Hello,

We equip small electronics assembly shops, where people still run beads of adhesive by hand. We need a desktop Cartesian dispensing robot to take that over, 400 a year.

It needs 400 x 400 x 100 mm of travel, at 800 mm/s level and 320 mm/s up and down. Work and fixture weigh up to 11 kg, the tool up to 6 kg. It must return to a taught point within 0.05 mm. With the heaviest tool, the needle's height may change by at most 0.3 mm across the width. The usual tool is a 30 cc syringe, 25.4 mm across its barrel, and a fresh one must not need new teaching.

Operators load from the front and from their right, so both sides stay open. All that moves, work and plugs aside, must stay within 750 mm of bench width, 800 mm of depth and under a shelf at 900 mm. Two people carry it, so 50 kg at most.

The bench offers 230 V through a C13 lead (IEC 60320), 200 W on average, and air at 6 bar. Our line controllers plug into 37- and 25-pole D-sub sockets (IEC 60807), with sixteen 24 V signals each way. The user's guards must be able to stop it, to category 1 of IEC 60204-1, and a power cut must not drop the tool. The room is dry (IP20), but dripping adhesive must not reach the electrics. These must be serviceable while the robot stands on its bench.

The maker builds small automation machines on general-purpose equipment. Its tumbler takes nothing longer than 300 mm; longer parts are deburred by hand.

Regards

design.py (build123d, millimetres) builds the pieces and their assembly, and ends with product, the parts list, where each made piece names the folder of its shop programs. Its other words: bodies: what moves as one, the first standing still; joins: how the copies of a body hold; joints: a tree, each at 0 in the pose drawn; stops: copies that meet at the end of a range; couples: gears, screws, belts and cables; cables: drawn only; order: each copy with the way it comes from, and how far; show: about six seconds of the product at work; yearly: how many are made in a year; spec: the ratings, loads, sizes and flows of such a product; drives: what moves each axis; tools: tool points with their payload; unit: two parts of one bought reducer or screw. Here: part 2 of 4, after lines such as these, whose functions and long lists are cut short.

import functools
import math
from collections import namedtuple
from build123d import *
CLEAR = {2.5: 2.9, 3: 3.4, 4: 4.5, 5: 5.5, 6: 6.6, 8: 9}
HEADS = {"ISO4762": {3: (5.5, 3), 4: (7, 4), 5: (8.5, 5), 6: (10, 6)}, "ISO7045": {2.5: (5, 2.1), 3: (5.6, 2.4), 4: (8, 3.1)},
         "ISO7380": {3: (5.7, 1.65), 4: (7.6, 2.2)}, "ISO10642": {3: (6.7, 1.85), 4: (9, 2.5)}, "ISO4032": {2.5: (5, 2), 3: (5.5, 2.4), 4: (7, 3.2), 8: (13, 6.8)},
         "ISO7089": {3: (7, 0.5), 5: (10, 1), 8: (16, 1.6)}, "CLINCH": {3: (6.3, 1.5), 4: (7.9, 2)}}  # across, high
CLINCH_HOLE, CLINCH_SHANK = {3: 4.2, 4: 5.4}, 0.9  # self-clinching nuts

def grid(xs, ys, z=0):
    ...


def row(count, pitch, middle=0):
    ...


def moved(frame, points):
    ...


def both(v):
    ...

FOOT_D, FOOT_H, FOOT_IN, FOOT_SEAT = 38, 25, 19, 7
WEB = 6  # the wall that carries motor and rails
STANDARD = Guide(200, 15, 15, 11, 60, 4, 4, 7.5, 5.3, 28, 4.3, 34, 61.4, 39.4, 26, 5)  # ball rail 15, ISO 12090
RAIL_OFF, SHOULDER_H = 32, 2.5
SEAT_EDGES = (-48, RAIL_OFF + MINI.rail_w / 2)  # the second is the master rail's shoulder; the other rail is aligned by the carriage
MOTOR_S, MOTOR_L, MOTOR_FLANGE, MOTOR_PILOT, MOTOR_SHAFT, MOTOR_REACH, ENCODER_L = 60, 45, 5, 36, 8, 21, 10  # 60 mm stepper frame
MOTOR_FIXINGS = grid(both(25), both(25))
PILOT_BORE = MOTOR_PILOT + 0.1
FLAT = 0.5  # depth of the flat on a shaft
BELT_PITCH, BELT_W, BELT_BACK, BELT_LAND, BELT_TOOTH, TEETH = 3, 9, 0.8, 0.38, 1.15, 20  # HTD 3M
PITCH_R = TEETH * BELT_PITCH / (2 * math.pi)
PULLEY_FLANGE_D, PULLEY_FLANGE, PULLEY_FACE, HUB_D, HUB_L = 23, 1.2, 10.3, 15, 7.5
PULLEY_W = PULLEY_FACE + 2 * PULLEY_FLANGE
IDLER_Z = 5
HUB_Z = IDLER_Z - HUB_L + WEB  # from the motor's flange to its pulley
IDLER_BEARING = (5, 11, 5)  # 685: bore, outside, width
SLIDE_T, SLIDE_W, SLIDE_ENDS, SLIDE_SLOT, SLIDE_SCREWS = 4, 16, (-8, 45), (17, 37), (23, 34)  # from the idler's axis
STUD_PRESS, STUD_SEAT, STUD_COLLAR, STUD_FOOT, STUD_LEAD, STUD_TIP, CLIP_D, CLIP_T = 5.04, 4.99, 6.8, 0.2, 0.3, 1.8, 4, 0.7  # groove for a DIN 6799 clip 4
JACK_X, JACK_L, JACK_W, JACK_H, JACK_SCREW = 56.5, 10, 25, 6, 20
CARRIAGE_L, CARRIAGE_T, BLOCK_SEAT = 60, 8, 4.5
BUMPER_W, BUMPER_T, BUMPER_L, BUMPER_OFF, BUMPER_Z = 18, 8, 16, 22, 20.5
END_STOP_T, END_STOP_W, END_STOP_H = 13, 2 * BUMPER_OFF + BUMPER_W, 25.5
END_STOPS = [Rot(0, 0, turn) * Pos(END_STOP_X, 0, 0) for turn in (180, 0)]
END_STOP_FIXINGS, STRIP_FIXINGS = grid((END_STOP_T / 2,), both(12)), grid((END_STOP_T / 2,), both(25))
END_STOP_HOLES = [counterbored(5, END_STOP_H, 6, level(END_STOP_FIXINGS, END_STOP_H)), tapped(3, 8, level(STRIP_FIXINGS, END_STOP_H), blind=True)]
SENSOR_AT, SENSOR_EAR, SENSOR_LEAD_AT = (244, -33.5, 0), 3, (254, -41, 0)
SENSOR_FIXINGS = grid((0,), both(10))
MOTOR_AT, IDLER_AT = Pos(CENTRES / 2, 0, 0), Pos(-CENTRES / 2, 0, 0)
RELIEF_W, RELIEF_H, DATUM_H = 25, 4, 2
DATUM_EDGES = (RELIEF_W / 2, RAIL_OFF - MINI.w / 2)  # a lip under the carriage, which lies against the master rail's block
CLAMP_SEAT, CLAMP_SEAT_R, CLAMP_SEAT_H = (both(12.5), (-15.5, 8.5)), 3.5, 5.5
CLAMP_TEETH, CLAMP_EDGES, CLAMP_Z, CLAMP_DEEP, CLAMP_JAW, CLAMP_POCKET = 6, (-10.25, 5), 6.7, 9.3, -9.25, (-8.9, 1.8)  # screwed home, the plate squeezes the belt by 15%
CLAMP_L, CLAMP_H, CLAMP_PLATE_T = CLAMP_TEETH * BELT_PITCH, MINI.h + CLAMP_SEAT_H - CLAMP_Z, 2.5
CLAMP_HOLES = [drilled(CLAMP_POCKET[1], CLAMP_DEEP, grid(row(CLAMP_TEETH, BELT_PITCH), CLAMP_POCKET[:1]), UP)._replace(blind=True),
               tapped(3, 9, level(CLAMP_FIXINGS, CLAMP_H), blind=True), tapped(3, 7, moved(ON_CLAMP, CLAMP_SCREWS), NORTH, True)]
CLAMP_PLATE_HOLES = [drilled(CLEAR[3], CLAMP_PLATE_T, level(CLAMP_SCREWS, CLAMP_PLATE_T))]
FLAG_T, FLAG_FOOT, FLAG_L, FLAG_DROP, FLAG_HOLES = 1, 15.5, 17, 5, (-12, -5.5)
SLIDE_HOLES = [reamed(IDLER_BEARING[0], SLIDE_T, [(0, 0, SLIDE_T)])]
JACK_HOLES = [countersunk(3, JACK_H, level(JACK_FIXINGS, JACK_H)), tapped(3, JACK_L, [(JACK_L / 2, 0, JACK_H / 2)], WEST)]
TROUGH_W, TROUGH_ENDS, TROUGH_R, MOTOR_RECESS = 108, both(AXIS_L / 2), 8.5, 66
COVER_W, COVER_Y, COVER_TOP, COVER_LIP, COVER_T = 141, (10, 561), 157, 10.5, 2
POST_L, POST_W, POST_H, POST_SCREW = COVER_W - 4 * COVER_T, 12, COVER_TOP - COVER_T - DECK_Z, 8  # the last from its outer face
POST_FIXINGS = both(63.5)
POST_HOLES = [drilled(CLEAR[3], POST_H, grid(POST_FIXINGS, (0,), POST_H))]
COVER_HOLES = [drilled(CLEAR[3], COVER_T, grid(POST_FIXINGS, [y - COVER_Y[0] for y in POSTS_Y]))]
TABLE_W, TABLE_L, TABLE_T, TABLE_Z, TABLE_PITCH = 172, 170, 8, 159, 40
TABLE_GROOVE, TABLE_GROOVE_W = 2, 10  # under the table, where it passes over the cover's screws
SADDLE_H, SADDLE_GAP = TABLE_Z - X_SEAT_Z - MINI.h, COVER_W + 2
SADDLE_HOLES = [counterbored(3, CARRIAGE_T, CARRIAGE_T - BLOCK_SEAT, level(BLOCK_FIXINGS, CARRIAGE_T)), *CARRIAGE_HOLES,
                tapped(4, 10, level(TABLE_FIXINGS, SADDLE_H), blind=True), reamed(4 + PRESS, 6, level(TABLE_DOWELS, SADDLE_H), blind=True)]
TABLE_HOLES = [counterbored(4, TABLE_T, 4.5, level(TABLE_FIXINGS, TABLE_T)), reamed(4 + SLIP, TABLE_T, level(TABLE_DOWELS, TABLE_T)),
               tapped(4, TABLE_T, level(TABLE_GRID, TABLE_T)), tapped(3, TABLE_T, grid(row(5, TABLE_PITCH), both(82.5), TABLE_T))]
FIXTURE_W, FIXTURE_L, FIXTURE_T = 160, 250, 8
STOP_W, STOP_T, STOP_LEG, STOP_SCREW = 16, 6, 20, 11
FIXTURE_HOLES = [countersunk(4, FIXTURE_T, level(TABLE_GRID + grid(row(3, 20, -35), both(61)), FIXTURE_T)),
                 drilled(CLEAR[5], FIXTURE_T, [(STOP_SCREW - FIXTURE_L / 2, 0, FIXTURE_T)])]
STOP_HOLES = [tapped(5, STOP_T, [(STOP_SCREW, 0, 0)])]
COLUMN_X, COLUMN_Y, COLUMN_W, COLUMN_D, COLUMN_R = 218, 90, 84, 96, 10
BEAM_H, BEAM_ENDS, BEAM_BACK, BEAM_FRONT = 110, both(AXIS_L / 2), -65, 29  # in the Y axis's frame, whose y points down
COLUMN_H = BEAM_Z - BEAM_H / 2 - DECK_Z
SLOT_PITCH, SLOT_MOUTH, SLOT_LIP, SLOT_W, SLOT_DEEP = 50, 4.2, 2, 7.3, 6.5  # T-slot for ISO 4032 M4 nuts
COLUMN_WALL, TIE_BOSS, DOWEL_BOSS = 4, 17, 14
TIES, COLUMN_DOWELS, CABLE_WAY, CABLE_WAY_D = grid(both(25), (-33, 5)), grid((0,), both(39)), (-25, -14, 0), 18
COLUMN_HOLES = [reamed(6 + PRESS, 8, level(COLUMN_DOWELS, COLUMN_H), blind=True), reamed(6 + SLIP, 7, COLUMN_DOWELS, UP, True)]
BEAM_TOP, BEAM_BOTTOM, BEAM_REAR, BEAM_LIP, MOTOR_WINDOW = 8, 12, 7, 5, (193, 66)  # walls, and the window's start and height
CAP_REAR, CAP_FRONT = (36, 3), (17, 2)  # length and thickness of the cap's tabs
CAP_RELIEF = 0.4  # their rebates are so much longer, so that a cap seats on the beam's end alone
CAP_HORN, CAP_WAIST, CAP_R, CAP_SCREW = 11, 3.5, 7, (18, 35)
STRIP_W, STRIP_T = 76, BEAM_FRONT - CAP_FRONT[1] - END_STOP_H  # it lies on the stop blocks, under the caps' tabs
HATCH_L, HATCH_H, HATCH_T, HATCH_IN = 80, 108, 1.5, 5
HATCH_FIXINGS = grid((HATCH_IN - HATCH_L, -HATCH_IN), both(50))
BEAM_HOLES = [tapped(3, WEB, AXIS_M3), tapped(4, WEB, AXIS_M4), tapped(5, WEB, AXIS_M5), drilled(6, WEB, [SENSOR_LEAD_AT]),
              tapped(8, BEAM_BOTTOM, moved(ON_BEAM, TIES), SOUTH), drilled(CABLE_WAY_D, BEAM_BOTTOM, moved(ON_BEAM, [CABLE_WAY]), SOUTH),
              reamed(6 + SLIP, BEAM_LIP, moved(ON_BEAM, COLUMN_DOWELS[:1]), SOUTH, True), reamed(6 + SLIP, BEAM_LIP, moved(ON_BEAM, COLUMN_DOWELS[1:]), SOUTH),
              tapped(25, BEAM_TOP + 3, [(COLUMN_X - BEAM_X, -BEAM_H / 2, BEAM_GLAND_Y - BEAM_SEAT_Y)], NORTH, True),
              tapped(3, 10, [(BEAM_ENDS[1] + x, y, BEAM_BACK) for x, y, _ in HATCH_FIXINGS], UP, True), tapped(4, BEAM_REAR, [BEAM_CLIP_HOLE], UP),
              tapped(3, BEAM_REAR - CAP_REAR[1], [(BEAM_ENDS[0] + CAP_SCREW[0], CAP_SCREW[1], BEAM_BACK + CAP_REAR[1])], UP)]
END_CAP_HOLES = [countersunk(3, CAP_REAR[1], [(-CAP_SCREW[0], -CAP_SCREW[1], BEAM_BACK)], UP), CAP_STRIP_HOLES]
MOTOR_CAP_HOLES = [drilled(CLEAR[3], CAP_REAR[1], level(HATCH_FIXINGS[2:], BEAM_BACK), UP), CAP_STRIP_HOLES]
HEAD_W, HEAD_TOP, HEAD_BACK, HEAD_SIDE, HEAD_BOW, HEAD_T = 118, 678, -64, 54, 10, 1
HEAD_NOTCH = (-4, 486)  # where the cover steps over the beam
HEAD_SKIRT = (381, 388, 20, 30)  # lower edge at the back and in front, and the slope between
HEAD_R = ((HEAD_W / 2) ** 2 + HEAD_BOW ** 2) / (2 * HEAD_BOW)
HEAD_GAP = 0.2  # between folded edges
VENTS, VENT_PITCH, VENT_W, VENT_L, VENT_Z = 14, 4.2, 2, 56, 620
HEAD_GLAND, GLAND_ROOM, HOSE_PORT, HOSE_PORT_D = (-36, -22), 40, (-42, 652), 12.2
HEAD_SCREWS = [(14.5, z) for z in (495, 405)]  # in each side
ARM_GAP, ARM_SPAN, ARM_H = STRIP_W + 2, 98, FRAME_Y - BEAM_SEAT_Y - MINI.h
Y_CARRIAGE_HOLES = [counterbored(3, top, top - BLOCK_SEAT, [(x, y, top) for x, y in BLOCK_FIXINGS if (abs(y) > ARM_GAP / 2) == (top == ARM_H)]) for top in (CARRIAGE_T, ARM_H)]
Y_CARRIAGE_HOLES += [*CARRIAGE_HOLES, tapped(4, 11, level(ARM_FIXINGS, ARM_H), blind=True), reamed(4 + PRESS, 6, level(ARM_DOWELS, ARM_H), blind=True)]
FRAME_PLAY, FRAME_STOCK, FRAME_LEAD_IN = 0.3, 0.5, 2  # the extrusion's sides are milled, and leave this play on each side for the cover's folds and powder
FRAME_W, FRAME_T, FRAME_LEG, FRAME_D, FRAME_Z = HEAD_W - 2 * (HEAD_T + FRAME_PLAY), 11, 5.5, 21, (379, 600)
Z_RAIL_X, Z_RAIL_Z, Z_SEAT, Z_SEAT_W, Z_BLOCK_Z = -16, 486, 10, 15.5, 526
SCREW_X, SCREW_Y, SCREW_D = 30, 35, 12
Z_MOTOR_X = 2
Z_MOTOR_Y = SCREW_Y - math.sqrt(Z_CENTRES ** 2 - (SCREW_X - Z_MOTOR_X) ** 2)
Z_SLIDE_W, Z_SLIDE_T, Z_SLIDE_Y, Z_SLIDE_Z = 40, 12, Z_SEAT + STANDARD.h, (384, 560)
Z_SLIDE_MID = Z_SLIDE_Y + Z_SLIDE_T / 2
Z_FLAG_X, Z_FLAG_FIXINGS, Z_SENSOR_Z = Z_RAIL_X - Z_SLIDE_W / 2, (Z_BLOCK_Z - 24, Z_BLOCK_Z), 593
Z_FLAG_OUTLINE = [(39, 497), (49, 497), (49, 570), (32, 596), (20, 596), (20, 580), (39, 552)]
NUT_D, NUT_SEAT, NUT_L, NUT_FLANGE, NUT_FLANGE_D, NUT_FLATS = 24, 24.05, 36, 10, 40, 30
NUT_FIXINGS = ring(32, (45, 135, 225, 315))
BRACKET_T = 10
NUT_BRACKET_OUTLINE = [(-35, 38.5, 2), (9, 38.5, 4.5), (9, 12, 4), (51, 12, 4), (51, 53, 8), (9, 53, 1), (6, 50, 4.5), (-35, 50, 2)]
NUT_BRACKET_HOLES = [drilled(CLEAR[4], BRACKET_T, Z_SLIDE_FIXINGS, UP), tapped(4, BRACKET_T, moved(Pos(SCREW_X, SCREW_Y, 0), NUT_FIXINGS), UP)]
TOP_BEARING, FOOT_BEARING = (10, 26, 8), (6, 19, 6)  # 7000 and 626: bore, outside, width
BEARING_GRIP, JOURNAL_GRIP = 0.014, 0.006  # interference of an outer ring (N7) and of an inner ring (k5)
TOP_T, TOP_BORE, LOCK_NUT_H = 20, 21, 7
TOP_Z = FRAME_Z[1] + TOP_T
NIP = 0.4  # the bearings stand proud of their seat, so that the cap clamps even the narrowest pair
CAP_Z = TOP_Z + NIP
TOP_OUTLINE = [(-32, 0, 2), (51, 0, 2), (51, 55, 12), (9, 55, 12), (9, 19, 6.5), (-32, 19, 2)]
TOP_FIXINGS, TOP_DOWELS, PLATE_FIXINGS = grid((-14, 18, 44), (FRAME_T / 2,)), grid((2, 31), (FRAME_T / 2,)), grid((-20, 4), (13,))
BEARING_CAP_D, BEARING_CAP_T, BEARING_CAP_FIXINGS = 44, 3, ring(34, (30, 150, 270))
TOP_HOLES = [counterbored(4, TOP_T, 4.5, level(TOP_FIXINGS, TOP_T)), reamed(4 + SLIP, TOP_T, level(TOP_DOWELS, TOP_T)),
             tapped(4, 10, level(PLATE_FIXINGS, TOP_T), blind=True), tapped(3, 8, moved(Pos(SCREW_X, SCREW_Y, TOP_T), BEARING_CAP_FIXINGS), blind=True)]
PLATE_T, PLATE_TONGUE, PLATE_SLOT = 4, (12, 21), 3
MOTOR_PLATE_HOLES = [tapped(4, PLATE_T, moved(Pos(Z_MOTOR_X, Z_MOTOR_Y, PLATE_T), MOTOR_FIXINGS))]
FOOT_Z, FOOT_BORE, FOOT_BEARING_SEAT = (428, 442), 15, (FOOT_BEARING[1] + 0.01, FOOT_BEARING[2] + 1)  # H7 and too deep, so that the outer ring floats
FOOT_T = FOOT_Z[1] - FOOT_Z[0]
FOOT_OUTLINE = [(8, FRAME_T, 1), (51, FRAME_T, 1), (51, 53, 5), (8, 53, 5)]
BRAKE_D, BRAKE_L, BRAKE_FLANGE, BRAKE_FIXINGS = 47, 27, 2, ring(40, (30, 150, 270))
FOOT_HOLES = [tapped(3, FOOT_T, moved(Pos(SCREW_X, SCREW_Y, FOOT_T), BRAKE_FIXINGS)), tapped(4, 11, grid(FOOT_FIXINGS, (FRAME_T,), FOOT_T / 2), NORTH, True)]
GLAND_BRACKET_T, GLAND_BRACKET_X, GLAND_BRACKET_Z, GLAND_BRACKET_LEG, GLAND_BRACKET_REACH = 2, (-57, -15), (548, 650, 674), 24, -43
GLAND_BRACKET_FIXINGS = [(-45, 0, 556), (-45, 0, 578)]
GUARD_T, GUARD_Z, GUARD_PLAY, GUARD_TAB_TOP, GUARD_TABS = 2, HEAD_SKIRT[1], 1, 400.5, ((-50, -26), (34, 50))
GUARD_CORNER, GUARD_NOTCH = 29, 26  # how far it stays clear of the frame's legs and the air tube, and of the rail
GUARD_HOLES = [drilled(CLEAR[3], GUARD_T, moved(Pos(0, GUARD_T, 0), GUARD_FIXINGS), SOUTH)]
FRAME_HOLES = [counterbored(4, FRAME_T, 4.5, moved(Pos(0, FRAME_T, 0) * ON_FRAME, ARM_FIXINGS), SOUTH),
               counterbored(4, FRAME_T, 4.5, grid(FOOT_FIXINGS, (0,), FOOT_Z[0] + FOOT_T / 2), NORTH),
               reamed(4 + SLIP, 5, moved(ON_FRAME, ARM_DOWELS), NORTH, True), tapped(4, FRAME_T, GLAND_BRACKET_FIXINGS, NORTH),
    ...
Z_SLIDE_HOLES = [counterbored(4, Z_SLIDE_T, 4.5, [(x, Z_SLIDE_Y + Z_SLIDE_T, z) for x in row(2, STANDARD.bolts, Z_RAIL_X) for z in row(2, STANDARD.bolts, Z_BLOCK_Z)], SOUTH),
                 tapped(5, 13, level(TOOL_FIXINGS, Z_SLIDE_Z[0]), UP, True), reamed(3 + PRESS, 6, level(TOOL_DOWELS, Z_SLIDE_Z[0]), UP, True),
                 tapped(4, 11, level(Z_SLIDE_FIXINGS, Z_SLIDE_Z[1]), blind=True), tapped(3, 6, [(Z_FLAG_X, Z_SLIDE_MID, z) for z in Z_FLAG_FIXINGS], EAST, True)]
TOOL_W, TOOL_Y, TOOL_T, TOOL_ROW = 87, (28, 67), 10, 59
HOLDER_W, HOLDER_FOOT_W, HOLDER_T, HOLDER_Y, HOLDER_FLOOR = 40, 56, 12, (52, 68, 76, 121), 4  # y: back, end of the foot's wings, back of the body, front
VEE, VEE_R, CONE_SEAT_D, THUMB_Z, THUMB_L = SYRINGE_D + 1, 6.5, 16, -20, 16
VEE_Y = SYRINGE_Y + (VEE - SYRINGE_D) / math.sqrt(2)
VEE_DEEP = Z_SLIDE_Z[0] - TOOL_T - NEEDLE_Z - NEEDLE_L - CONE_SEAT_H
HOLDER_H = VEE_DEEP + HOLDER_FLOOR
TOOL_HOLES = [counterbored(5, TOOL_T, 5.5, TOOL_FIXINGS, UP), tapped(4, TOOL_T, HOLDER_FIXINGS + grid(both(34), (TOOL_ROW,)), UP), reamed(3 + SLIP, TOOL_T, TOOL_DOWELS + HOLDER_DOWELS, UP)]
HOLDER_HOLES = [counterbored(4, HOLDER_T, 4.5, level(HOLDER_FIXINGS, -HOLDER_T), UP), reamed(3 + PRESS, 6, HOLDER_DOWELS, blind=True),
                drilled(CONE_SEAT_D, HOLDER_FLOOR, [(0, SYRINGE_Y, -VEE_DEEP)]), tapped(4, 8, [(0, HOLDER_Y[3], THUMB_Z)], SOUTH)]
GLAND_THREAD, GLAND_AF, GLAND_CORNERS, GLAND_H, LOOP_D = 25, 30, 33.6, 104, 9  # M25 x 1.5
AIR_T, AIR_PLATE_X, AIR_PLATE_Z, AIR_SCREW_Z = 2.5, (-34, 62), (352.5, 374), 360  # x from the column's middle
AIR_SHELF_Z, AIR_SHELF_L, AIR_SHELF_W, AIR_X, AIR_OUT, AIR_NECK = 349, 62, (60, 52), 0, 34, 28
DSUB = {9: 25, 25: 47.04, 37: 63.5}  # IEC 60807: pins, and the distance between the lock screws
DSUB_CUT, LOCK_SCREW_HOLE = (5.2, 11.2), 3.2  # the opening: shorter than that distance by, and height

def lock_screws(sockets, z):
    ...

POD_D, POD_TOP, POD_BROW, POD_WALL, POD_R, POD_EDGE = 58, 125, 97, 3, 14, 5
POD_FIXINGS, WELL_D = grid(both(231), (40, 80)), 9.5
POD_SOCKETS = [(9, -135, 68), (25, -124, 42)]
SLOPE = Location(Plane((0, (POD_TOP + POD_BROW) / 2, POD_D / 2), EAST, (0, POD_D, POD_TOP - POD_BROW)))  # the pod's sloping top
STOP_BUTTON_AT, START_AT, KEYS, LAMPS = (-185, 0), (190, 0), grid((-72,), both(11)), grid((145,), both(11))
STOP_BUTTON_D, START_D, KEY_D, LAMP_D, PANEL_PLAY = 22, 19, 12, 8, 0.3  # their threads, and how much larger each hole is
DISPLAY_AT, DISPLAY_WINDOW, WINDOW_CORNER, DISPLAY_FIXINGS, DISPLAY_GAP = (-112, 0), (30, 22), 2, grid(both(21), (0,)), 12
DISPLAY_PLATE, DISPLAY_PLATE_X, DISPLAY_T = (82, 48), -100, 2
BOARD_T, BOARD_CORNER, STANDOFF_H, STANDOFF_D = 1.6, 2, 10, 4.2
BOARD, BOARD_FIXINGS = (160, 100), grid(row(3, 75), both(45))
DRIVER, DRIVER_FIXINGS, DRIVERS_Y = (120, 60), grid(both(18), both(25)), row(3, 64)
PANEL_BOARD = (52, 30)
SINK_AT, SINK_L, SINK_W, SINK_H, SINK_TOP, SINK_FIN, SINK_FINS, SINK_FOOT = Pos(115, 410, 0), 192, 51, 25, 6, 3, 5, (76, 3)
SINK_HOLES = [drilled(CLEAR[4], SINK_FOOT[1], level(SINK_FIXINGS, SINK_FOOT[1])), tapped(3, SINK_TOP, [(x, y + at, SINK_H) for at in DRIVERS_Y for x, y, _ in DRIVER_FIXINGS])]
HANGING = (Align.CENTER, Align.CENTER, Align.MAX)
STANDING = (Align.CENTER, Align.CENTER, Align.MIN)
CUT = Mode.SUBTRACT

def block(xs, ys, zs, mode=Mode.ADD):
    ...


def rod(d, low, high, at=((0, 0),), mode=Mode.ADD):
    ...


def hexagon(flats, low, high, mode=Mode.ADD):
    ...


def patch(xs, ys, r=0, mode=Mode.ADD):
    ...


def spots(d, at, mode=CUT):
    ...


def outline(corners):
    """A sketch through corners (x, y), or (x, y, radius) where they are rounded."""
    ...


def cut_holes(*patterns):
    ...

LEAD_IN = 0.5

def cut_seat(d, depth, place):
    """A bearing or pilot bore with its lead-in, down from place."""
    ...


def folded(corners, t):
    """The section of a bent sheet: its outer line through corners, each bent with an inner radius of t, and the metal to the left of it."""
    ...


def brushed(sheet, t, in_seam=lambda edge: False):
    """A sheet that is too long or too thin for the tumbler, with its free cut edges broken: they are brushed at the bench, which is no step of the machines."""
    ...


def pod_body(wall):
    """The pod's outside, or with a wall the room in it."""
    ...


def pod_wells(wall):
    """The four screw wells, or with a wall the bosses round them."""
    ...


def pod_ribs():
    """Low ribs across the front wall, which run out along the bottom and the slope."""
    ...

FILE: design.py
def pod_room():
    with BuildPart() as room:
        add(pod_body(POD_WALL))
        add(pod_wells(POD_WALL - 0.5), mode=CUT)
        fillet(room.edges(Select.NEW).filter_by_position(Axis.Z, POD_D - POD_R, POD_D), POD_WALL / 3)  # roots of the bosses
        add(pod_ribs(), mode=CUT)
    return room.part


def pod_front_openings():
    with BuildSketch() as openings:
        for pins, x, y in POD_SOCKETS:
            patch(row(2, DSUB[pins] - DSUB_CUT[0], x), row(2, DSUB_CUT[1], y), 1.5)
        spots(LOCK_SCREW_HOLE, lock_screws(POD_SOCKETS, 0), Mode.ADD)
    return openings.sketch


def pod_slope_openings():
    with BuildSketch() as openings:
        for d, at in ((STOP_BUTTON_D, [STOP_BUTTON_AT]), (START_D, [START_AT]), (KEY_D, KEYS), (LAMP_D, LAMPS)):
            spots(d + PANEL_PLAY, at, Mode.ADD)
        spots(CLEAR[3], moved(Pos(*DISPLAY_AT), DISPLAY_FIXINGS), Mode.ADD)
        with Locations(DISPLAY_AT):
            RectangleRounded(*DISPLAY_WINDOW, WINDOW_CORNER)
    return openings.sketch


def make_pod():
    with BuildPart() as pod:
        add(pod_body(0))
        add(pod_room(), mode=CUT)
        add(pod_wells(0), mode=CUT)
        rod(CLEAR[4], 0, POD_WALL, POD_FIXINGS, CUT)
        extrude(Plane.XY.offset(POD_D) * pod_front_openings(), amount=-POD_WALL, mode=CUT)
        extrude(Plane(SLOPE) * pod_slope_openings(), amount=-POD_WALL, mode=CUT)
    return pod.part


def make_display_plate():
    with BuildPart() as plate:
        with BuildSketch():
            with Locations((DISPLAY_PLATE_X, 0)):
                RectangleRounded(*DISPLAY_PLATE, 5)
            spots(KEY_D + PANEL_PLAY, KEYS)
            spots(CLEAR[3], moved(Pos(*DISPLAY_AT), DISPLAY_FIXINGS))
        extrude(amount=DISPLAY_T)
    return plate.part


def heat_sink_section():
    with BuildSketch() as section:
        patch(both(SINK_W / 2), (SINK_H - SINK_TOP, SINK_H))
        for x in row(SINK_FINS, (SINK_W - SINK_FIN) / (SINK_FINS - 1)):
            patch(row(2, SINK_FIN, x), (0 if abs(x) > SINK_W / 3 else 2, SINK_H))
        for side in both(1):
            patch((side * (SINK_W / 2 - SINK_FIN), side * SINK_FOOT[0] / 2), (0, SINK_FOOT[1]))
        fillet(section.vertices(), 0.8)
    return section.sketch


def make_heat_sink():
    with BuildPart() as sink:
        extrude(Plane.XZ * heat_sink_section(), amount=SINK_L / 2, both=True)
        cut_holes(*SINK_HOLES)
    return sink.part


def circuit_board(size, fixings):
    with BuildPart() as board:
        with BuildSketch():
            RectangleRounded(*size, BOARD_CORNER)
            spots(3.2, fixings)
        extrude(amount=BOARD_T)
    return board.part


def make_controller_board():
    return circuit_board(BOARD, BOARD_FIXINGS)


def make_io_board():
    return circuit_board(BOARD, BOARD_FIXINGS)


def make_driver_board():
    return circuit_board(DRIVER, DRIVER_FIXINGS)


def make_panel_board():
    return circuit_board(PANEL_BOARD, DISPLAY_FIXINGS)


# ================================================================ belt axes
def clamp_seat():
    with BuildSketch() as seat:
        patch(*CLAMP_SEAT, CLAMP_SEAT_R)
    return seat.sketch


def carriage(span, gap, height, holes):
    """A plate on two ball blocks, with a leg on each side that reaches round the axis's cover."""
    with BuildPart() as plate:
        Box(CARRIAGE_L, span, height, align=STANDING)
        block(both(CARRIAGE_L), both(gap / 2), (CARRIAGE_T, height), CUT)
        block(both(CARRIAGE_L), both(RELIEF_W / 2), (0, RELIEF_H), CUT)  # passes over the pulleys
        block(both(CARRIAGE_L / 2), DATUM_EDGES, (-DATUM_H, 0))
        extrude(clamp_seat(), amount=CLAMP_SEAT_H, mode=CUT)
        cut_holes(*holes)
    return plate.part


def make_saddle():
    return carriage(TABLE_W, SADDLE_GAP, SADDLE_H, SADDLE_HOLES)


def make_y_carriage():
    return carriage(ARM_SPAN, ARM_GAP, ARM_H, Y_CARRIAGE_HOLES)


def make_belt_clamp():
    with BuildPart() as clamp:
        block(both(CLAMP_L / 2), CLAMP_EDGES, (0, CLAMP_H))
        block(both(CLAMP_L), (CLAMP_EDGES[0], CLAMP_JAW), (0, CLAMP_DEEP), CUT)  # the belt is laid in from the side, its teeth in the pockets
        cut_holes(*CLAMP_HOLES)
    return clamp.part


def make_clamp_plate():
    with BuildPart() as plate:
        with BuildSketch():
            patch(both(CLAMP_L / 2), (0, CLAMP_H), 1)
        extrude(amount=CLAMP_PLATE_T)
        cut_holes(*CLAMP_PLATE_HOLES)
    return plate.part


def make_stop_block():
    with BuildPart() as stop:
        block((0, END_STOP_T), both(END_STOP_W / 2), (0, END_STOP_H))
        cut_holes(*END_STOP_HOLES)
    return stop.part


def make_idler_slide():
    with BuildPart() as slide:
        with BuildSketch():
            patch(SLIDE_ENDS, both(SLIDE_W / 2), 2)
            with Locations((sum(SLIDE_SLOT) / 2, 0)):
                SlotCenterToCenter(SLIDE_SLOT[1] - SLIDE_SLOT[0], CLEAR[4], mode=CUT)
        extrude(amount=SLIDE_T)
        cut_holes(*SLIDE_HOLES)
    return slide.part


def make_idler_stud():
    groove = IDLER_Z + PULLEY_W
    with BuildPart() as stud:
        rod(STUD_PRESS, STUD_FOOT, SLIDE_T)
        rod(STUD_COLLAR, SLIDE_T, IDLER_Z)
        rod(STUD_SEAT, IDLER_Z, groove + STUD_TIP)
        ends = stud.edges().filter_by(GeomType.CIRCLE).sort_by(Axis.Z)
        chamfer([ends[0], ends[-1]], STUD_LEAD)
        with BuildSketch(Plane.XY.offset(groove)):
            Circle(STUD_SEAT)
            Circle(CLIP_D / 2, mode=CUT)
        extrude(amount=CLIP_T + 0.1, mode=CUT)
    return stud.part


def make_jack_block():
    with BuildPart() as jack:
        Box(JACK_L, JACK_W, JACK_H, align=STANDING)
        cut_holes(*JACK_HOLES)
    return jack.part


def make_home_flag():
    with BuildPart() as flag:
        extrude(Plane.XZ * folded([(-FLAG_FOOT, 0), (FLAG_T / 2, 0), (FLAG_T / 2, FLAG_L)], FLAG_T), amount=-CARRIAGE_T)
        block(both(FLAG_T / 2), (-FLAG_DROP, 0), (FLAG_DROP, FLAG_L))  # the vane
        rod(CLEAR[3], 0, FLAG_T, grid(FLAG_HOLES, (CARRIAGE_T / 2,)), CUT)
    return flag.part


def make_x_cover(as_cut=False):
    half = COVER_W / 2
    with BuildPart() as cover:
        extrude(Plane.XZ * folded([(half, -COVER_LIP), (half, 0), (-half, 0), (-half, -COVER_LIP)], COVER_T), amount=COVER_Y[0] - COVER_Y[1])
        cut_holes(*COVER_HOLES)
    return cover.part if as_cut else brushed(cover.part, COVER_T)


def make_cover_post():
    with BuildPart() as post:
        block(both(POST_L / 2), (-POST_SCREW, POST_W - POST_SCREW), (0, POST_H))
        cut_holes(*POST_HOLES)
    return post.part


def table_outline():
    return outline([(x * TABLE_L / 2, y * TABLE_W / 2, 1.5) for x, y in ((-1, -1), (1, -1), (1, 1), (-1, 1))])


def make_table():
    with BuildPart() as table:
        extrude(table_outline(), amount=TABLE_T)
        for y in POST_FIXINGS:
            block(both(TABLE_L), row(2, TABLE_GROOVE_W, y), (0, TABLE_GROOVE), CUT)
        cut_holes(*TABLE_HOLES)
    return table.part


def fixture_outline():
    return outline([(x * FIXTURE_L / 2, y * FIXTURE_W / 2, 1) for x, y in ((-1, -1), (1, -1), (1, 1), (-1, 1))])


def make_fixture_plate():
    with BuildPart() as plate:
        extrude(fixture_outline(), amount=FIXTURE_T)
        cut_holes(*FIXTURE_HOLES)
    return plate.part


def make_fixture_stop():
    with BuildPart() as stop:
        block((-STOP_T, STOP_LEG), both(STOP_W / 2), (-STOP_T, FIXTURE_T))
        block((0, STOP_LEG), both(STOP_W), (0, FIXTURE_T), CUT)
        cut_holes(*STOP_HOLES)
    return stop.part


# ================================================================ column and beam
def column_section():
    slots = [Pos(x, -COLUMN_D / 2) for x in both(SLOT_PITCH / 2)]
    slots += [Pos(side * COLUMN_W / 2, y) * Rot(0, 0, side * 90) for side in both(1) for y in both(SLOT_PITCH / 2)]
    with BuildSketch() as hollow:
        RectangleRounded(COLUMN_W - 2 * COLUMN_WALL, COLUMN_D - 2 * COLUMN_WALL, COLUMN_R - COLUMN_WALL)
        with Locations(*slots):
            RectangleRounded(SLOT_W + 2 * COLUMN_WALL, 2 * (SLOT_DEEP + 3), 3, mode=CUT)
        for x, y, _ in TIES:  # bosses of the tie bolts; the rear ones fill their corner
            side = math.copysign(1, x)
            patch((x - side * TIE_BOSS / 2, side * COLUMN_W), (y - TIE_BOSS / 2 if y > 0 else -COLUMN_D, y + TIE_BOSS / 2), TIE_BOSS / 2 - 0.5, CUT)
        for x, y, _ in COLUMN_DOWELS:
            patch(both(DOWEL_BOSS / 2), (y - math.copysign(DOWEL_BOSS / 2, y), 2 * y), DOWEL_BOSS / 2 - 0.5, CUT)
    with BuildSketch() as section:
        RectangleRounded(COLUMN_W, COLUMN_D, COLUMN_R)
        add(hollow.sketch, mode=CUT)
        spots(CLEAR[8], TIES)
        with Locations(*slots):
            Rectangle(SLOT_MOUTH, 2 * SLOT_DEEP - 1, mode=CUT)
            with Locations((0, (SLOT_LIP + SLOT_DEEP) / 2)):
                RectangleRounded(SLOT_W, SLOT_DEEP - SLOT_LIP, 0.4, mode=CUT)
    return section.sketch


def make_column():
    with BuildPart() as column:
        extrude(column_section(), amount=COLUMN_H)
        cut_holes(*COLUMN_HOLES)
    return column.part


def beam_section(stock=0):
    """A closed box behind the web, and an open channel for the rails before it; stock is left on their seat."""
    half = BEAM_H / 2
    with BuildSketch() as section:
        patch(both(half), (BEAM_BACK, BEAM_FRONT), 1)
        patch((BEAM_TOP - half, half - BEAM_BOTTOM), (BEAM_BACK + BEAM_REAR, -WEB), 2, CUT)
        patch(both(half - BEAM_LIP), (SHOULDER_H, 2 * BEAM_FRONT), 1, CUT)
        patch((SEAT_EDGES[0] + stock, SEAT_EDGES[1] - stock), (stock, BEAM_FRONT), mode=CUT)
    return section.sketch


def make_beam():
    with BuildPart() as beam:
        extrude(Plane.YZ.offset(BEAM_ENDS[0]) * beam_section(), amount=BEAM_ENDS[1] - BEAM_ENDS[0])
        for end in BEAM_ENDS:  # rebates for the caps' tabs
            block(row(2, 2 * (CAP_REAR[0] + CAP_RELIEF), end), both(BEAM_H), (BEAM_BACK, BEAM_BACK + CAP_REAR[1]), CUT)
            block(row(2, 2 * (CAP_FRONT[0] + CAP_RELIEF), end), both(BEAM_H), (BEAM_FRONT - CAP_FRONT[1], BEAM_FRONT), CUT)
        with BuildSketch(Plane.XY.offset(BEAM_BACK)):  # window for the Y motor
            patch((MOTOR_WINDOW[0], BEAM_ENDS[1] + 20), both(MOTOR_WINDOW[1] / 2), TROUGH_R)
        extrude(amount=BEAM_REAR, mode=CUT)
        cut_seat(PILOT_BORE, WEB, MOTOR_AT)
        cut_holes(*BEAM_HOLES)
    return beam.part


def cap_section():
    """Hollow-faced between two round horns, with a tab along the beam's back and one along its front."""
    with BuildSketch() as section:
        with BuildLine():
            rim = Polyline((CAP_HORN, BEAM_FRONT), (-CAP_FRONT[0], BEAM_FRONT), (-CAP_FRONT[0], BEAM_FRONT - CAP_FRONT[1]), (0, BEAM_FRONT - CAP_FRONT[1]),
                           (0, BEAM_BACK + CAP_REAR[1]), (-CAP_REAR[0], BEAM_BACK + CAP_REAR[1]), (-CAP_REAR[0], BEAM_BACK), (CAP_HORN, BEAM_BACK))
            ThreePointArc(rim @ 1, (CAP_WAIST, (BEAM_BACK + BEAM_FRONT) / 2), rim @ 0)
        make_face()
        fillet(section.vertices().group_by(Axis.X)[-1], CAP_R)
        fillet(section.vertices().filter_by_position(Axis.X, -CAP_REAR[0] - 1, -1), 0.4)
    return section.sketch


def beam_cap(holes):
    with BuildPart() as cap:
        extrude(Plane.XZ * cap_section(), amount=BEAM_H / 2, both=True)
        cut_holes(*holes)
    return cap.part


def make_end_cap():
    return beam_cap(END_CAP_HOLES)


def make_motor_cap():
    return beam_cap(MOTOR_CAP_HOLES)


def make_beam_strip(as_cut=False):
    with BuildPart() as strip:
        with BuildSketch():
            patch((BEAM_ENDS[0] + 1, BEAM_ENDS[1] - 1), both(STRIP_W / 2), 1)
            for stop in END_STOPS:
                spots(CLEAR[3], moved(stop, STRIP_FIXINGS))
        extrude(amount=STRIP_T)
    return strip.part if as_cut else brushed(strip.part, STRIP_T)


def make_motor_hatch():
    with BuildPart() as hatch:
        with BuildSketch():
            patch((-HATCH_L, 0), both(HATCH_H / 2), 1)
            spots(CLEAR[3], HATCH_FIXINGS)
        extrude(amount=HATCH_T)
    return hatch.part


def air_shelf_outline(root):
    """The shelf, from its root beside the bend out to its rounded corners."""
    wide, narrow = (w / 2 for w in AIR_SHELF_W)
    with BuildSketch() as shelf:
        add(outline([(AIR_X - wide, root), (AIR_X - narrow, -AIR_SHELF_L, 4), (AIR_X + narrow, -AIR_SHELF_L, 4), (AIR_X + wide, root)]))
        spots(AIR_NECK + 0.5, [(AIR_X, -AIR_OUT)])
    return shelf.sketch


def air_plate_outline():
    with BuildSketch() as plate:
        patch(AIR_PLATE_X, AIR_PLATE_Z, 2)
        spots(CLEAR[4], grid(both(SLOT_PITCH / 2), (AIR_SCREW_Z,)))
    return plate.sketch


def make_air_bracket():
    low, root = AIR_SHELF_Z - AIR_T, -3 * AIR_T
    with BuildPart() as bracket:
        extrude(Plane.YZ.offset(AIR_X) * folded([(root, low), (0, low), (0, AIR_PLATE_Z[0])], AIR_T), amount=AIR_SHELF_W[0] / 2, both=True)
        extrude(Plane.XZ * air_plate_outline(), amount=AIR_T)
        extrude(Plane.XY.offset(low) * air_shelf_outline(root), amount=AIR_T)
    return bracket.part


# ================================================================ head
def frame_section():
    half, inner = FRAME_W / 2 + FRAME_STOCK, FRAME_W / 2 - FRAME_LEG
    return outline([(-half, 0, 1), (half, 0, 1), (half, FRAME_D, 1), (inner, FRAME_D, 1), (inner, FRAME_T, 0.5), (-inner, FRAME_T, 0.5), (-inner, FRAME_D, 1), (-half, FRAME_D, 1)])


def z_seat_span():
    """The rail lies against the seat's right-hand shoulder."""
    return Z_RAIL_X + STANDARD.rail_w / 2 - Z_SEAT_W, Z_RAIL_X + STANDARD.rail_w / 2


def make_z_frame():
    with BuildPart() as frame:
        extrude(Plane.XY.offset(FRAME_Z[0]) * frame_section(), amount=FRAME_Z[1] - FRAME_Z[0])
        block(z_seat_span(), (Z_SEAT, FRAME_D), FRAME_Z, CUT)
        for side in both(1):  # milled sides, with lead-ins for the cover
            edge, top = side * FRAME_W / 2, FRAME_Z[1]
            block((edge, 2 * edge), (0, FRAME_D), FRAME_Z, CUT)
            extrude(Plane.XZ * outline([(edge, top - FRAME_LEAD_IN), (edge, top), (edge - side * FRAME_LEAD_IN, top)]), amount=-FRAME_D, mode=CUT)
        cut_holes(*FRAME_HOLES)
    return frame.part


def make_bearing_block():
    with BuildPart() as top:
        extrude(outline(TOP_OUTLINE), amount=TOP_T)
        rod(TOP_BORE, 0, TOP_T, [(SCREW_X, SCREW_Y)], CUT)
        cut_seat(TOP_BEARING[1], 2 * TOP_BEARING[2] - NIP, Pos(SCREW_X, SCREW_Y, TOP_T))
        cut_holes(*TOP_HOLES)
    return top.part


def make_bearing_cap():
    with BuildPart() as cap:
        with BuildSketch():
            Circle(BEARING_CAP_D / 2)
            Circle(TOP_BORE / 2, mode=CUT)
            spots(CLEAR[3], BEARING_CAP_FIXINGS)
        extrude(amount=BEARING_CAP_T)
    return cap.part


def make_brake_block():
    with BuildPart() as foot:
        extrude(outline(FOOT_OUTLINE), amount=FOOT_T)
        rod(FOOT_BORE, 0, FOOT_T, [(SCREW_X, SCREW_Y)], CUT)
        cut_seat(*FOOT_BEARING_SEAT, Pos(SCREW_X, SCREW_Y, FOOT_T))
        cut_holes(*FOOT_HOLES)
    return foot.part

def make_nut_bracket():
    with BuildPart() as bracket:
        extrude(outline(NUT_BRACKET_OUTLINE), amount=BRACKET_T)
        cut_seat(NUT_SEAT, BRACKET_T, Pos(SCREW_X, SCREW_Y, 0) * Rot(180, 0, 0))
        cut_holes(*NUT_BRACKET_HOLES)
    return bracket.part


def make_z_slide():
    with BuildPart() as slide:
        block(row(2, Z_SLIDE_W, Z_RAIL_X), row(2, Z_SLIDE_T, Z_SLIDE_MID), Z_SLIDE_Z)
        cut_holes(*Z_SLIDE_HOLES)
    return slide.part


def make_z_flag():
    with BuildPart() as flag:
        with BuildSketch():
            add(outline([(*corner, 1) for corner in Z_FLAG_OUTLINE]))
            spots(CLEAR[3], grid((Z_SLIDE_MID,), Z_FLAG_FIXINGS))
        extrude(amount=FLAG_T)
    return flag.part


def make_motor_plate():
    (left, right), (rear, front), (tongue_x, tongue_y) = row(2, MOTOR_S, Z_MOTOR_X), row(2, MOTOR_S, Z_MOTOR_Y), PLATE_TONGUE
    with BuildPart() as plate:
        with BuildSketch():
            add(outline([(*corner, 3) for corner in ((left, rear), (right, rear), (right, front), (tongue_x, front), (tongue_x, tongue_y), (left, tongue_y))]))
            spots(MOTOR_PILOT + 0.3, [(Z_MOTOR_X, Z_MOTOR_Y)])
            with Locations(*PLATE_FIXINGS):  # slots that tension the belt
                SlotCenterToCenter(PLATE_SLOT, CLEAR[4], rotation=90, mode=CUT)
        extrude(amount=PLATE_T)
        cut_holes(*MOTOR_PLATE_HOLES)
    return plate.part


def tool_outline():
    return outline([(-TOOL_W / 2, TOOL_Y[0], 2), (TOOL_W / 2, TOOL_Y[0], 2), (TOOL_W / 2, TOOL_Y[1], 2), (-TOOL_W / 2, TOOL_Y[1], 2)])


def make_tool_plate():
    with BuildPart() as plate:
        extrude(tool_outline(), amount=TOOL_T)
        cut_holes(*TOOL_HOLES)
    return plate.part


def holder_outline():
    back, wings, body, front = HOLDER_Y
    side = [(HOLDER_FOOT_W / 2, back, 2), (HOLDER_FOOT_W / 2, wings, 4), (HOLDER_W / 2, body, 12), (HOLDER_W / 2, front, 12)]
    return outline(side + [(-x, y, r) for x, y, r in side[::-1]])


def holder_vee():
    with BuildSketch() as vee:
        with Locations((0, VEE_Y)):
            RectangleRounded(VEE, VEE, VEE_R, rotation=45)
    return vee.sketch


def make_syringe_holder():
    with BuildPart() as holder:
        extrude(holder_outline(), amount=-HOLDER_H)
        extrude(holder_vee(), amount=-VEE_DEEP, mode=CUT)
        chamfer(holder.faces().sort_by(Axis.Z)[-1].inner_wires()[0].edges(), LEAD_IN)
        block(both(HOLDER_FOOT_W), (HOLDER_Y[0], HOLDER_Y[2]), (-HOLDER_H, -HOLDER_T), CUT)
        cut_holes(*HOLDER_HOLES)
    return holder.part


def gland_leg_outline(top):
    (left, right), (low, flare, _) = GLAND_BRACKET_X, GLAND_BRACKET_Z
    leg = left + GLAND_BRACKET_LEG
    with BuildSketch() as sketch:
        add(outline([(left, low, 2), (leg, low, 2), (leg, flare - (right - leg), 3), (right, flare, 3), (right, top), (left, top)]))
        spots(CLEAR[4], [(x, z) for x, _, z in GLAND_BRACKET_FIXINGS])
    return sketch.sketch


def gland_shelf_outline(root):
    left, right = GLAND_BRACKET_X
    with BuildSketch() as sketch:
        add(outline([(left, root), (left, GLAND_BRACKET_REACH, 4), (right, GLAND_BRACKET_REACH, 4), (right, root)]))
        spots(GLAND_THREAD + 0.5, [HEAD_GLAND])
    return sketch.sketch


def make_gland_bracket():
    t, top = GLAND_BRACKET_T, GLAND_BRACKET_Z[2]
    with BuildPart() as bracket:
        extrude(Plane.YZ.offset(GLAND_BRACKET_X[0]) * folded([(0, top - 3 * t), (0, top), (-3 * t, top)], t), amount=GLAND_BRACKET_X[1] - GLAND_BRACKET_X[0])
        extrude(Plane.XZ * gland_leg_outline(top - 3 * t), amount=t)
        extrude(Plane.XY.offset(top) * gland_shelf_outline(-3 * t), amount=-t)
    return bracket.part


HEAD_BEND = 2 * HEAD_T  # outer radius of the cover's folds
HEAD_EDGE = HEAD_SIDE - HEAD_T  # where the sides meet the front


def head_back_outline():
    with BuildSketch() as back:
        patch(both(HEAD_W / 2 - HEAD_BEND), (HEAD_NOTCH[1], HEAD_TOP - HEAD_BEND - HEAD_T))
        patch(both(HEAD_W / 2 - HEAD_BEND - HEAD_T), (HEAD_NOTCH[1], HEAD_TOP - HEAD_BEND))
        with Locations(*grid(row(VENTS, VENT_PITCH), (VENT_Z,))):
            Rectangle(VENT_W, VENT_L, mode=CUT)
    return back.sketch


def head_side_outline(port):
    root, top = HEAD_BACK + HEAD_BEND, HEAD_TOP - HEAD_T - HEAD_GAP
    low, high, slope_from, slope_to = HEAD_SKIRT
    with BuildSketch() as side:
        add(outline([(root, HEAD_NOTCH[1]), (*HEAD_NOTCH, 1), (HEAD_NOTCH[0], low, 2), (slope_from, low), (slope_to, high), (HEAD_EDGE, high), (HEAD_EDGE, top),
                     (root + HEAD_T, top), (root + HEAD_T, HEAD_TOP - HEAD_BEND - HEAD_T), (root, HEAD_TOP - HEAD_BEND - HEAD_T)]))
        spots(CLEAR[4], HEAD_SCREWS)
        if port:
            spots(HOSE_PORT_D, [HOSE_PORT])
    return side.sketch


def head_lid_outline():
    root = HEAD_BACK + HEAD_BEND
    with BuildSketch() as lid:
        patch(both(HEAD_W / 2), (root + HEAD_T, HEAD_SIDE + HEAD_BOW))
        patch(both(HEAD_W / 2 - HEAD_BEND - HEAD_T), (root, 0))
        with Locations((0, HEAD_SIDE + HEAD_BOW - HEAD_R)):
            Circle(HEAD_R - HEAD_T - HEAD_GAP, mode=Mode.INTERSECT)
        spots(GLAND_ROOM, [HEAD_GLAND])
    return lid.sketch


def fold_corner(centre, towards):
    """The section of one fold of the head cover."""
    with BuildSketch() as corner:
        with Locations(centre):
            Circle(HEAD_BEND)
            Circle(HEAD_T, mode=CUT)
        patch((centre[0], centre[0] + towards[0] * 2 * HEAD_BEND), (centre[1], centre[1] + towards[1] * 2 * HEAD_BEND), mode=Mode.INTERSECT)
    return corner.sketch


def make_head_cover(as_cut=False):
    half, root = HEAD_W / 2, HEAD_BACK + HEAD_BEND
    with BuildPart() as cover:
        extrude(Plane.XZ.offset(-HEAD_BACK) * head_back_outline(), amount=-HEAD_T)
        for side in both(1):
            extrude(Plane.XY.offset(HEAD_NOTCH[1]) * fold_corner((side * (half - HEAD_BEND), root), (side, -1)), amount=HEAD_TOP - HEAD_BEND - HEAD_T - HEAD_NOTCH[1])
            extrude(Plane.YZ.offset(side * half) * head_side_outline(port=side > 0), amount=-side * HEAD_T)
        extrude(Plane.YZ * fold_corner((root, HEAD_TOP - HEAD_BEND), (-1, 1)), amount=half - HEAD_BEND - HEAD_T, both=True)
        extrude(Plane.XY.offset(HEAD_TOP) * head_lid_outline(), amount=-HEAD_T)
    under_lid = lambda edge: abs(edge.center().X) < half - HEAD_T / 2 and math.isclose(edge.center().Z, HEAD_TOP - HEAD_T - HEAD_GAP)
    return cover.part if as_cut else brushed(cover.part, HEAD_T, under_lid)


def guard_outline(root):
    """The floor of the head, from the root of its tabs forward."""
    half, inner = HEAD_W / 2 - HEAD_T - GUARD_PLAY, GUARD_TABS[1][1]
    with BuildSketch() as floor:
        patch(both(half), (GUARD_CORNER, HEAD_SIDE + HEAD_BOW))
        patch(both(inner), (root + GUARD_T, HEAD_SIDE))
        for xs in GUARD_TABS:
            patch(xs, (root, GUARD_CORNER))
        with Locations((0, HEAD_SIDE + HEAD_BOW - HEAD_R)):
            Circle(HEAD_R - HEAD_T - GUARD_PLAY, mode=Mode.INTERSECT)
        patch((GUARD_TABS[0][1], Z_RAIL_X + STANDARD.rail_w / 2 + 2 * GUARD_PLAY), (0, GUARD_NOTCH), mode=CUT)
        patch(row(2, Z_SLIDE_W + 2 * GUARD_PLAY, Z_RAIL_X), row(2, Z_SLIDE_T + 2 * GUARD_PLAY, Z_SLIDE_MID), 1, CUT)
    return floor.sketch


def make_head_guard():
    root = FRAME_T + 3 * GUARD_T
    with BuildPart() as guard:
        for left, right in GUARD_TABS:
            extrude(Plane.YZ.offset(left) * folded([(FRAME_T, GUARD_TAB_TOP), (FRAME_T, GUARD_Z), (root, GUARD_Z)], GUARD_T), amount=right - left)
        extrude(Plane.XY.offset(GUARD_Z) * guard_outline(root), amount=GUARD_T)
        cut_holes(*GUARD_HOLES)
    return guard.part


HEAD_ARC = 2 * math.degrees(math.asin(HEAD_W / 2 / HEAD_R))


def make_head_front():
    with BuildPart() as front:
        with BuildSketch(Plane.XZ.rotated((0, 0, 90 - HEAD_ARC / 2))):
            patch((HEAD_R - HEAD_T, HEAD_R), (HEAD_SKIRT[1], HEAD_TOP))
        revolve(axis=Axis.Z, revolution_arc=HEAD_ARC)
    return brushed(front.part, HEAD_T)


# ================================================================ bought parts
@functools.cache
def standard(name):
    """A standard screw, nut, pin or washer by its designation."""
    family, size = name.split()
    d, length = (*map(float, size.lstrip("M").split("x")), 0)[:2]
    across, high = HEADS.get(family, {}).get(d, (d, 0))
    with BuildPart() as part:
        if family == "ISO4032":
            hexagon(across, 0, high)
            rod(d, 0, high, mode=CUT)
        elif family == "ISO2338":
            rod(d, 0, length)
            chamfer(part.edges().filter_by(GeomType.CIRCLE), d / 10)
        elif family == "STANDOFF":
            add(tube(d, STANDOFF_D, 0, length))
        elif family == "CLINCH":
            add(tube(d, across, 0, high))
            add(tube(d, CLINCH_HOLE[d], -CLINCH_SHANK, 0))
        elif family == "STUD":
            rod(d, 0, length)
            chamfer(part.edges().sort_by(Axis.Z)[-1], d / 10)
        elif family == "ISO7089":
            add(tube(d + {3: 0.2, 5: 0.3, 8: 0.4}[d], across, 0, high))
        elif family == "ROD":
            rod(d, -length, 0)
        else:
            rod(d, -length, 0)
            chamfer(part.edges().sort_by(Axis.Z)[0], d / 10)
            if family == "ISO10642":
                Cone(d / 2, across / 2, high, align=HANGING)
                high = 0
            elif high:
                rod(across, 0, high)
                fillet(part.edges().sort_by(Axis.Z)[-1], {"ISO4762": 0.1, "ISO7045": 0.55, "ISO7380": 0.85}[family] * high)
            if family == "ISO7045":
                for xs, ys in ((both(d / 2), both(d / 8)), (both(d / 8), both(d / 2))):
                    block(xs, ys, (high - d / 2, high), CUT)
            else:
                hexagon(d * (0.75 if family == "ISO4762" else 0.5 if family == "ISO4026" else 0.62), high - d / 2, high, CUT)
    return part.part


def tube(bore, outside, low, high):
    with BuildPart() as part:
        rod(outside, low, high)
        rod(bore, low, high, mode=CUT)
    return part.part


def turned(*steps):
    """A round part from its steps: (diameter, from, to), or (diameter, from, to, diameter at the end)."""
    with BuildPart() as part:
        for d, low, high, *end in steps:
            with Locations((0, 0, low)):
                Cone(d / 2, end[0] / 2, high - low, align=STANDING) if end else Cylinder(d / 2, high - low, align=STANDING)
    return part.part


def thin_nut(d, flats, high):
    with BuildPart() as nut:
        hexagon(flats, -high, 0)
        rod(d, -high, 0, mode=CUT)
    return nut.part


def bearing_ring(size, outer):
    bore, outside, width = size
    middle = bore + 0.34 * (outside - bore)
    return tube(middle + 0.2, outside, 0, width) if outer else tube(bore, middle - 0.2, 0, width)


def make_e_clip():
    with BuildPart() as clip:
        rod(9, 0, CLIP_T)
        rod(CLIP_D, 0, CLIP_T, mode=CUT)
        block((0, 9), both(1.7), (0, CLIP_T), CUT)
    return clip.part


# ---------------------------------------------------------------- drives
MOTOR_SOCKET, ENCODER_SOCKET, ROTOR = (-33, 0, -37), (-24, 0, -MOTOR_L - ENCODER_L / 2), (34, -38, -8)


def make_motor_stator():
    with BuildPart() as stator:
        with BuildSketch():
            RectangleRounded(MOTOR_S, MOTOR_S, 4)
            spots(CLEAR[4], MOTOR_FIXINGS)
        extrude(amount=-MOTOR_FLANGE)
        with BuildSketch(Plane.XY.offset(-MOTOR_FLANGE)):
            Rectangle(MOTOR_S, MOTOR_S)
            with Locations(*grid(both(MOTOR_S / 2), both(MOTOR_S / 2))):
                RectangleRounded(21, 21, 5, mode=CUT)
        extrude(amount=MOTOR_FLANGE - MOTOR_L)
        rod(MOTOR_PILOT, 0, 1.5)
        with Locations(MOTOR_SOCKET):
            Box(6, 24, 8)
        rod(ROTOR[0] + 0.4, ROTOR[1] - 0.1, ROTOR[2] + 0.1, mode=CUT)
        rod(MOTOR_SHAFT + 0.1, -MOTOR_L, 2, mode=CUT)
    return stator.part


def make_motor_rotor():
    with BuildPart() as rotor:
        rod(*ROTOR)
        rod(MOTOR_SHAFT, -MOTOR_L, MOTOR_REACH)
        chamfer(rotor.edges().sort_by(Axis.Z)[-1], 0.4)
        block((MOTOR_SHAFT / 2 - FLAT, MOTOR_SHAFT), both(MOTOR_SHAFT), (3, MOTOR_REACH), CUT)
    return rotor.part


def make_encoder():
    with BuildPart() as encoder:
        rod(38, -MOTOR_L - ENCODER_L, -MOTOR_L)
        rod(12, -MOTOR_L - 2, -MOTOR_L, mode=CUT)
        with Locations(Pos(4, 0, 0) * Pos(*ENCODER_SOCKET)):
            Box(8, 14, 6)
    return encoder.part


def rail_section(g, play=0):
    with BuildSketch() as section:
        patch(both(g.rail_w / 2 + play), (0, g.rail_h + play))
        for side in both(1):  # raceways
            patch((side * (g.waist / 2 + play), side * g.rail_w), (g.rail_h - 4.5 + play, g.rail_h - 2 - play), mode=CUT)
    return section.sketch


def rail(g):
    with BuildPart() as part:
        extrude(Plane.YZ * rail_section(g), amount=g.length / 2, both=True)
        holes = grid(row(g.holes, g.pitch), (0,))
        rod(g.screw + 0.5, 0, g.rail_h, holes, CUT)
        rod(g.head, g.rail_h - g.sink, g.rail_h, holes, CUT)
    return part.part


def ball_block(g):
    with BuildPart() as part:
        block(both(g.steel / 2), both(g.w / 2), (g.gap, g.h))
        block(both(g.long / 2), both(g.w / 2 - 0.4), (g.gap, g.h - 0.5))  # end caps with wipers
        extrude(Plane.YZ * rail_section(g, 0.03), amount=g.long, both=True, mode=CUT)
        rod(g.screw, g.h - g.deep, g.h, grid(both(g.bolts / 2), both(g.bolts / 2)), CUT)
    return part.part


def toothed_wheel(bore, flanged=True):
    with BuildPart() as wheel:
        with BuildSketch():
            Circle(PITCH_R - BELT_LAND)
            with PolarLocations(PITCH_R - 0.6, TEETH, 180 / TEETH):
                Circle(1.1, mode=CUT)
        extrude(amount=PULLEY_W)
        if flanged:
            rod(PULLEY_FLANGE_D, 0, PULLEY_FLANGE)
            rod(PULLEY_FLANGE_D, PULLEY_W - PULLEY_FLANGE, PULLEY_W)
        rod(bore, 0, PULLEY_W, mode=CUT)
    return wheel.part


SET_SCREW_AT = Pos(MOTOR_SHAFT / 2 - FLAT + 4, 0, -HUB_L / 2) * Rot(0, 90, 0)


def make_pulley(flanged=True):
    with BuildPart() as pulley:
        add(toothed_wheel(MOTOR_SHAFT, flanged))
        add(tube(MOTOR_SHAFT, HUB_D, -HUB_L, 0))
        with Locations(SET_SCREW_AT):
            Cylinder(1.5, HUB_D / 2, align=HANGING, mode=CUT)
    return pulley.part


def make_idler():
    _, outside, width = IDLER_BEARING
    with BuildPart() as idler:
        add(toothed_wheel(outside - 1.5))
        rod(outside - BEARING_GRIP, 0, width, mode=CUT)
        rod(outside - BEARING_GRIP, PULLEY_W - width, PULLEY_W, mode=CUT)
    return idler.part


def timing_belt(centres):
    """An endless belt round two 20-tooth wheels."""
    length, half = 2 * centres + TEETH * BELT_PITCH, TEETH * BELT_PITCH / 2

    def place(along, across, inward):
        """A point beside the pitch line, which starts at the top of the left wheel."""
        side, along = (1, along) if along < length / 2 else (-1, along - length / 2)
        turn = math.pi * max(0, along - centres) / half
        x, y = across, PITCH_R - inward
        return side * (min(along, centres) - centres / 2 + x * math.cos(turn) + y * math.sin(turn)), side * (y * math.cos(turn) - x * math.sin(turn))

    tip = BELT_LAND + BELT_TOOTH
    with BuildPart() as belt:
        with BuildSketch():
            SlotCenterToCenter(centres, 2 * (PITCH_R + BELT_BACK))
            Polygon(*[place((k + 0.5) * BELT_PITCH, *corner) for k in range(round(length / BELT_PITCH))
                      for corner in ((-0.9, BELT_LAND), (-0.45, tip), (0.45, tip), (0.9, BELT_LAND))][::-1], align=None, mode=CUT)
        extrude(amount=BELT_W / 2, both=True)
    return belt.part


SCREW_ENDS, SCREW_THREAD, BRAKE_HUB = (FOOT_Z[0] - 12, TOP_Z + HUB_Z + 2 * HUB_L + PULLEY_W), (CAP_Z - 1, CAP_Z + 8.5), (BRAKE_FLANGE, BRAKE_FLANGE + 8)  # the thread begins inside the upper bearing


def make_ball_screw():
    shoulder, relief, foot = CAP_Z - 2 * TOP_BEARING[2], SCREW_THREAD[0] - 1.5, FOOT_Z[1]
    with BuildPart() as screw:
        add(turned((FOOT_BEARING[0], SCREW_ENDS[0], foot), (FOOT_BEARING[0] + JOURNAL_GRIP, foot - FOOT_BEARING[2], foot), (8.5, foot, foot + 2), (SCREW_D, foot + 2, shoulder),
                   (TOP_BEARING[0], shoulder, relief), (8.5, relief, SCREW_THREAD[0]), (TOP_BEARING[0], *SCREW_THREAD), (MOTOR_SHAFT, SCREW_THREAD[1], SCREW_ENDS[1])))
        block((MOTOR_SHAFT / 2 - FLAT, SCREW_D), both(SCREW_D), (SCREW_THREAD[1] + 2, SCREW_ENDS[1]), CUT)
        block((FOOT_BEARING[0] / 2 - FLAT, SCREW_D), both(SCREW_D), (SCREW_ENDS[0], FOOT_Z[0] - BRAKE_FLANGE), CUT)
    return screw.part


def make_ball_nut():
    with BuildPart() as nut:
        with BuildSketch():
            Circle(NUT_FLANGE_D / 2)
            Rectangle(NUT_FLANGE_D, NUT_FLATS, mode=Mode.INTERSECT)
            spots(CLEAR[4], NUT_FIXINGS)
        extrude(amount=-NUT_FLANGE)
        rod(NUT_D, 0, NUT_L - NUT_FLANGE)
        rod(SCREW_D + 0.06, -NUT_FLANGE, NUT_L, mode=CUT)
    return nut.part


def make_bearing_nut():
    with BuildPart() as nut:
        rod(14.5, 0, 1)
        hexagon(16, 1, LOCK_NUT_H)
        rod(TOP_BEARING[0], 0, LOCK_NUT_H, mode=CUT)
    return nut.part


def make_brake():
    with BuildPart() as brake:
        rod(BRAKE_D, 0, BRAKE_FLANGE)
        rod(5, 0, BRAKE_L, BRAKE_FIXINGS)
        rod(BRAKE_D, BRAKE_FLANGE + 4, BRAKE_L)
        rod(11.5, 0, BRAKE_L, mode=CUT)
        rod(3.2, 0, BRAKE_L, BRAKE_FIXINGS, CUT)
    return brake.part


def make_brake_disc():
    with BuildPart() as disc:
        rod(33, BRAKE_FLANGE + 0.2, BRAKE_FLANGE + 3.8)
        rod(10.5, *BRAKE_HUB)
        with BuildSketch():
            Circle(FOOT_BEARING[0] / 2)
            patch((FOOT_BEARING[0] / 2 - FLAT, SCREW_D), both(SCREW_D), mode=CUT)
        extrude(amount=BRAKE_L, mode=CUT)
    return disc.part


def make_sensor():
    with BuildPart() as sensor:
        block(both(3.2), both(13.5), (0, SENSOR_EAR))
        block(both(3.2), both(6.7), (0, 15))
        block(both(3.2), both(2.5), (6, 15), CUT)
        rod(3.2, 0, SENSOR_EAR, SENSOR_FIXINGS, CUT)
    return sensor.part


def make_bumper(length=BUMPER_L):
    with BuildPart() as bumper:
        Box(BUMPER_W, BUMPER_T, length, align=STANDING)
    return bumper.part


def make_foot():
    with BuildPart() as foot:
        add(turned((FOOT_D - 6, -FOOT_H, 0, FOOT_D)))
        fillet(foot.edges().sort_by(Axis.Z)[0], 2)
        rod(6.4, -FOOT_H, 0, mode=CUT)
        rod(13, -FOOT_H, -FOOT_SEAT, mode=CUT)
    return foot.part


# ---------------------------------------------------------------- electrics
TERMINAL_PITCH, TERMINAL_H, TERMINAL_L = 8, 16, 14
FILTER, RELAY, FUSE_Z, LUG_T, LUG_L, TOOTHED_T = (60, 45, 29), (87, 121, 45), 10, 0.8, 17, 0.5


def terminal(size, count, k):
    """The k-th screw of a power supply's terminal row."""
    return size[0] / 2 - TERMINAL_L / 2, row(count, TERMINAL_PITCH)[k], TERMINAL_H + 1.5


def supply_terminals(size, count):
    with BuildPart() as strip:
        block((size[0] / 2 - TERMINAL_L + 1, size[0] / 2), both(count * TERMINAL_PITCH / 2 + 1), (5, TERMINAL_H))
        rod(6, TERMINAL_H, TERMINAL_H + 1.5, [terminal(size, count, k) for k in range(count)])
    return strip.part


def power_supply(size, screw, fixings):
    length, width, high = size
    with BuildPart() as supply:
        Box(*size, align=STANDING)
        block((length / 2 - TERMINAL_L, length), both(width / 2 - 1), (5, high), CUT)
        with BuildSketch(Plane.XY.offset(high)):
            with Locations(*grid(row(int(length / 16), 11, -TERMINAL_L / 2), (0,))):
                Rectangle(4, width - 16)
        extrude(amount=-1, mode=CUT)
        rod(screw, 0, screw, fixings, CUT)
    return supply.part
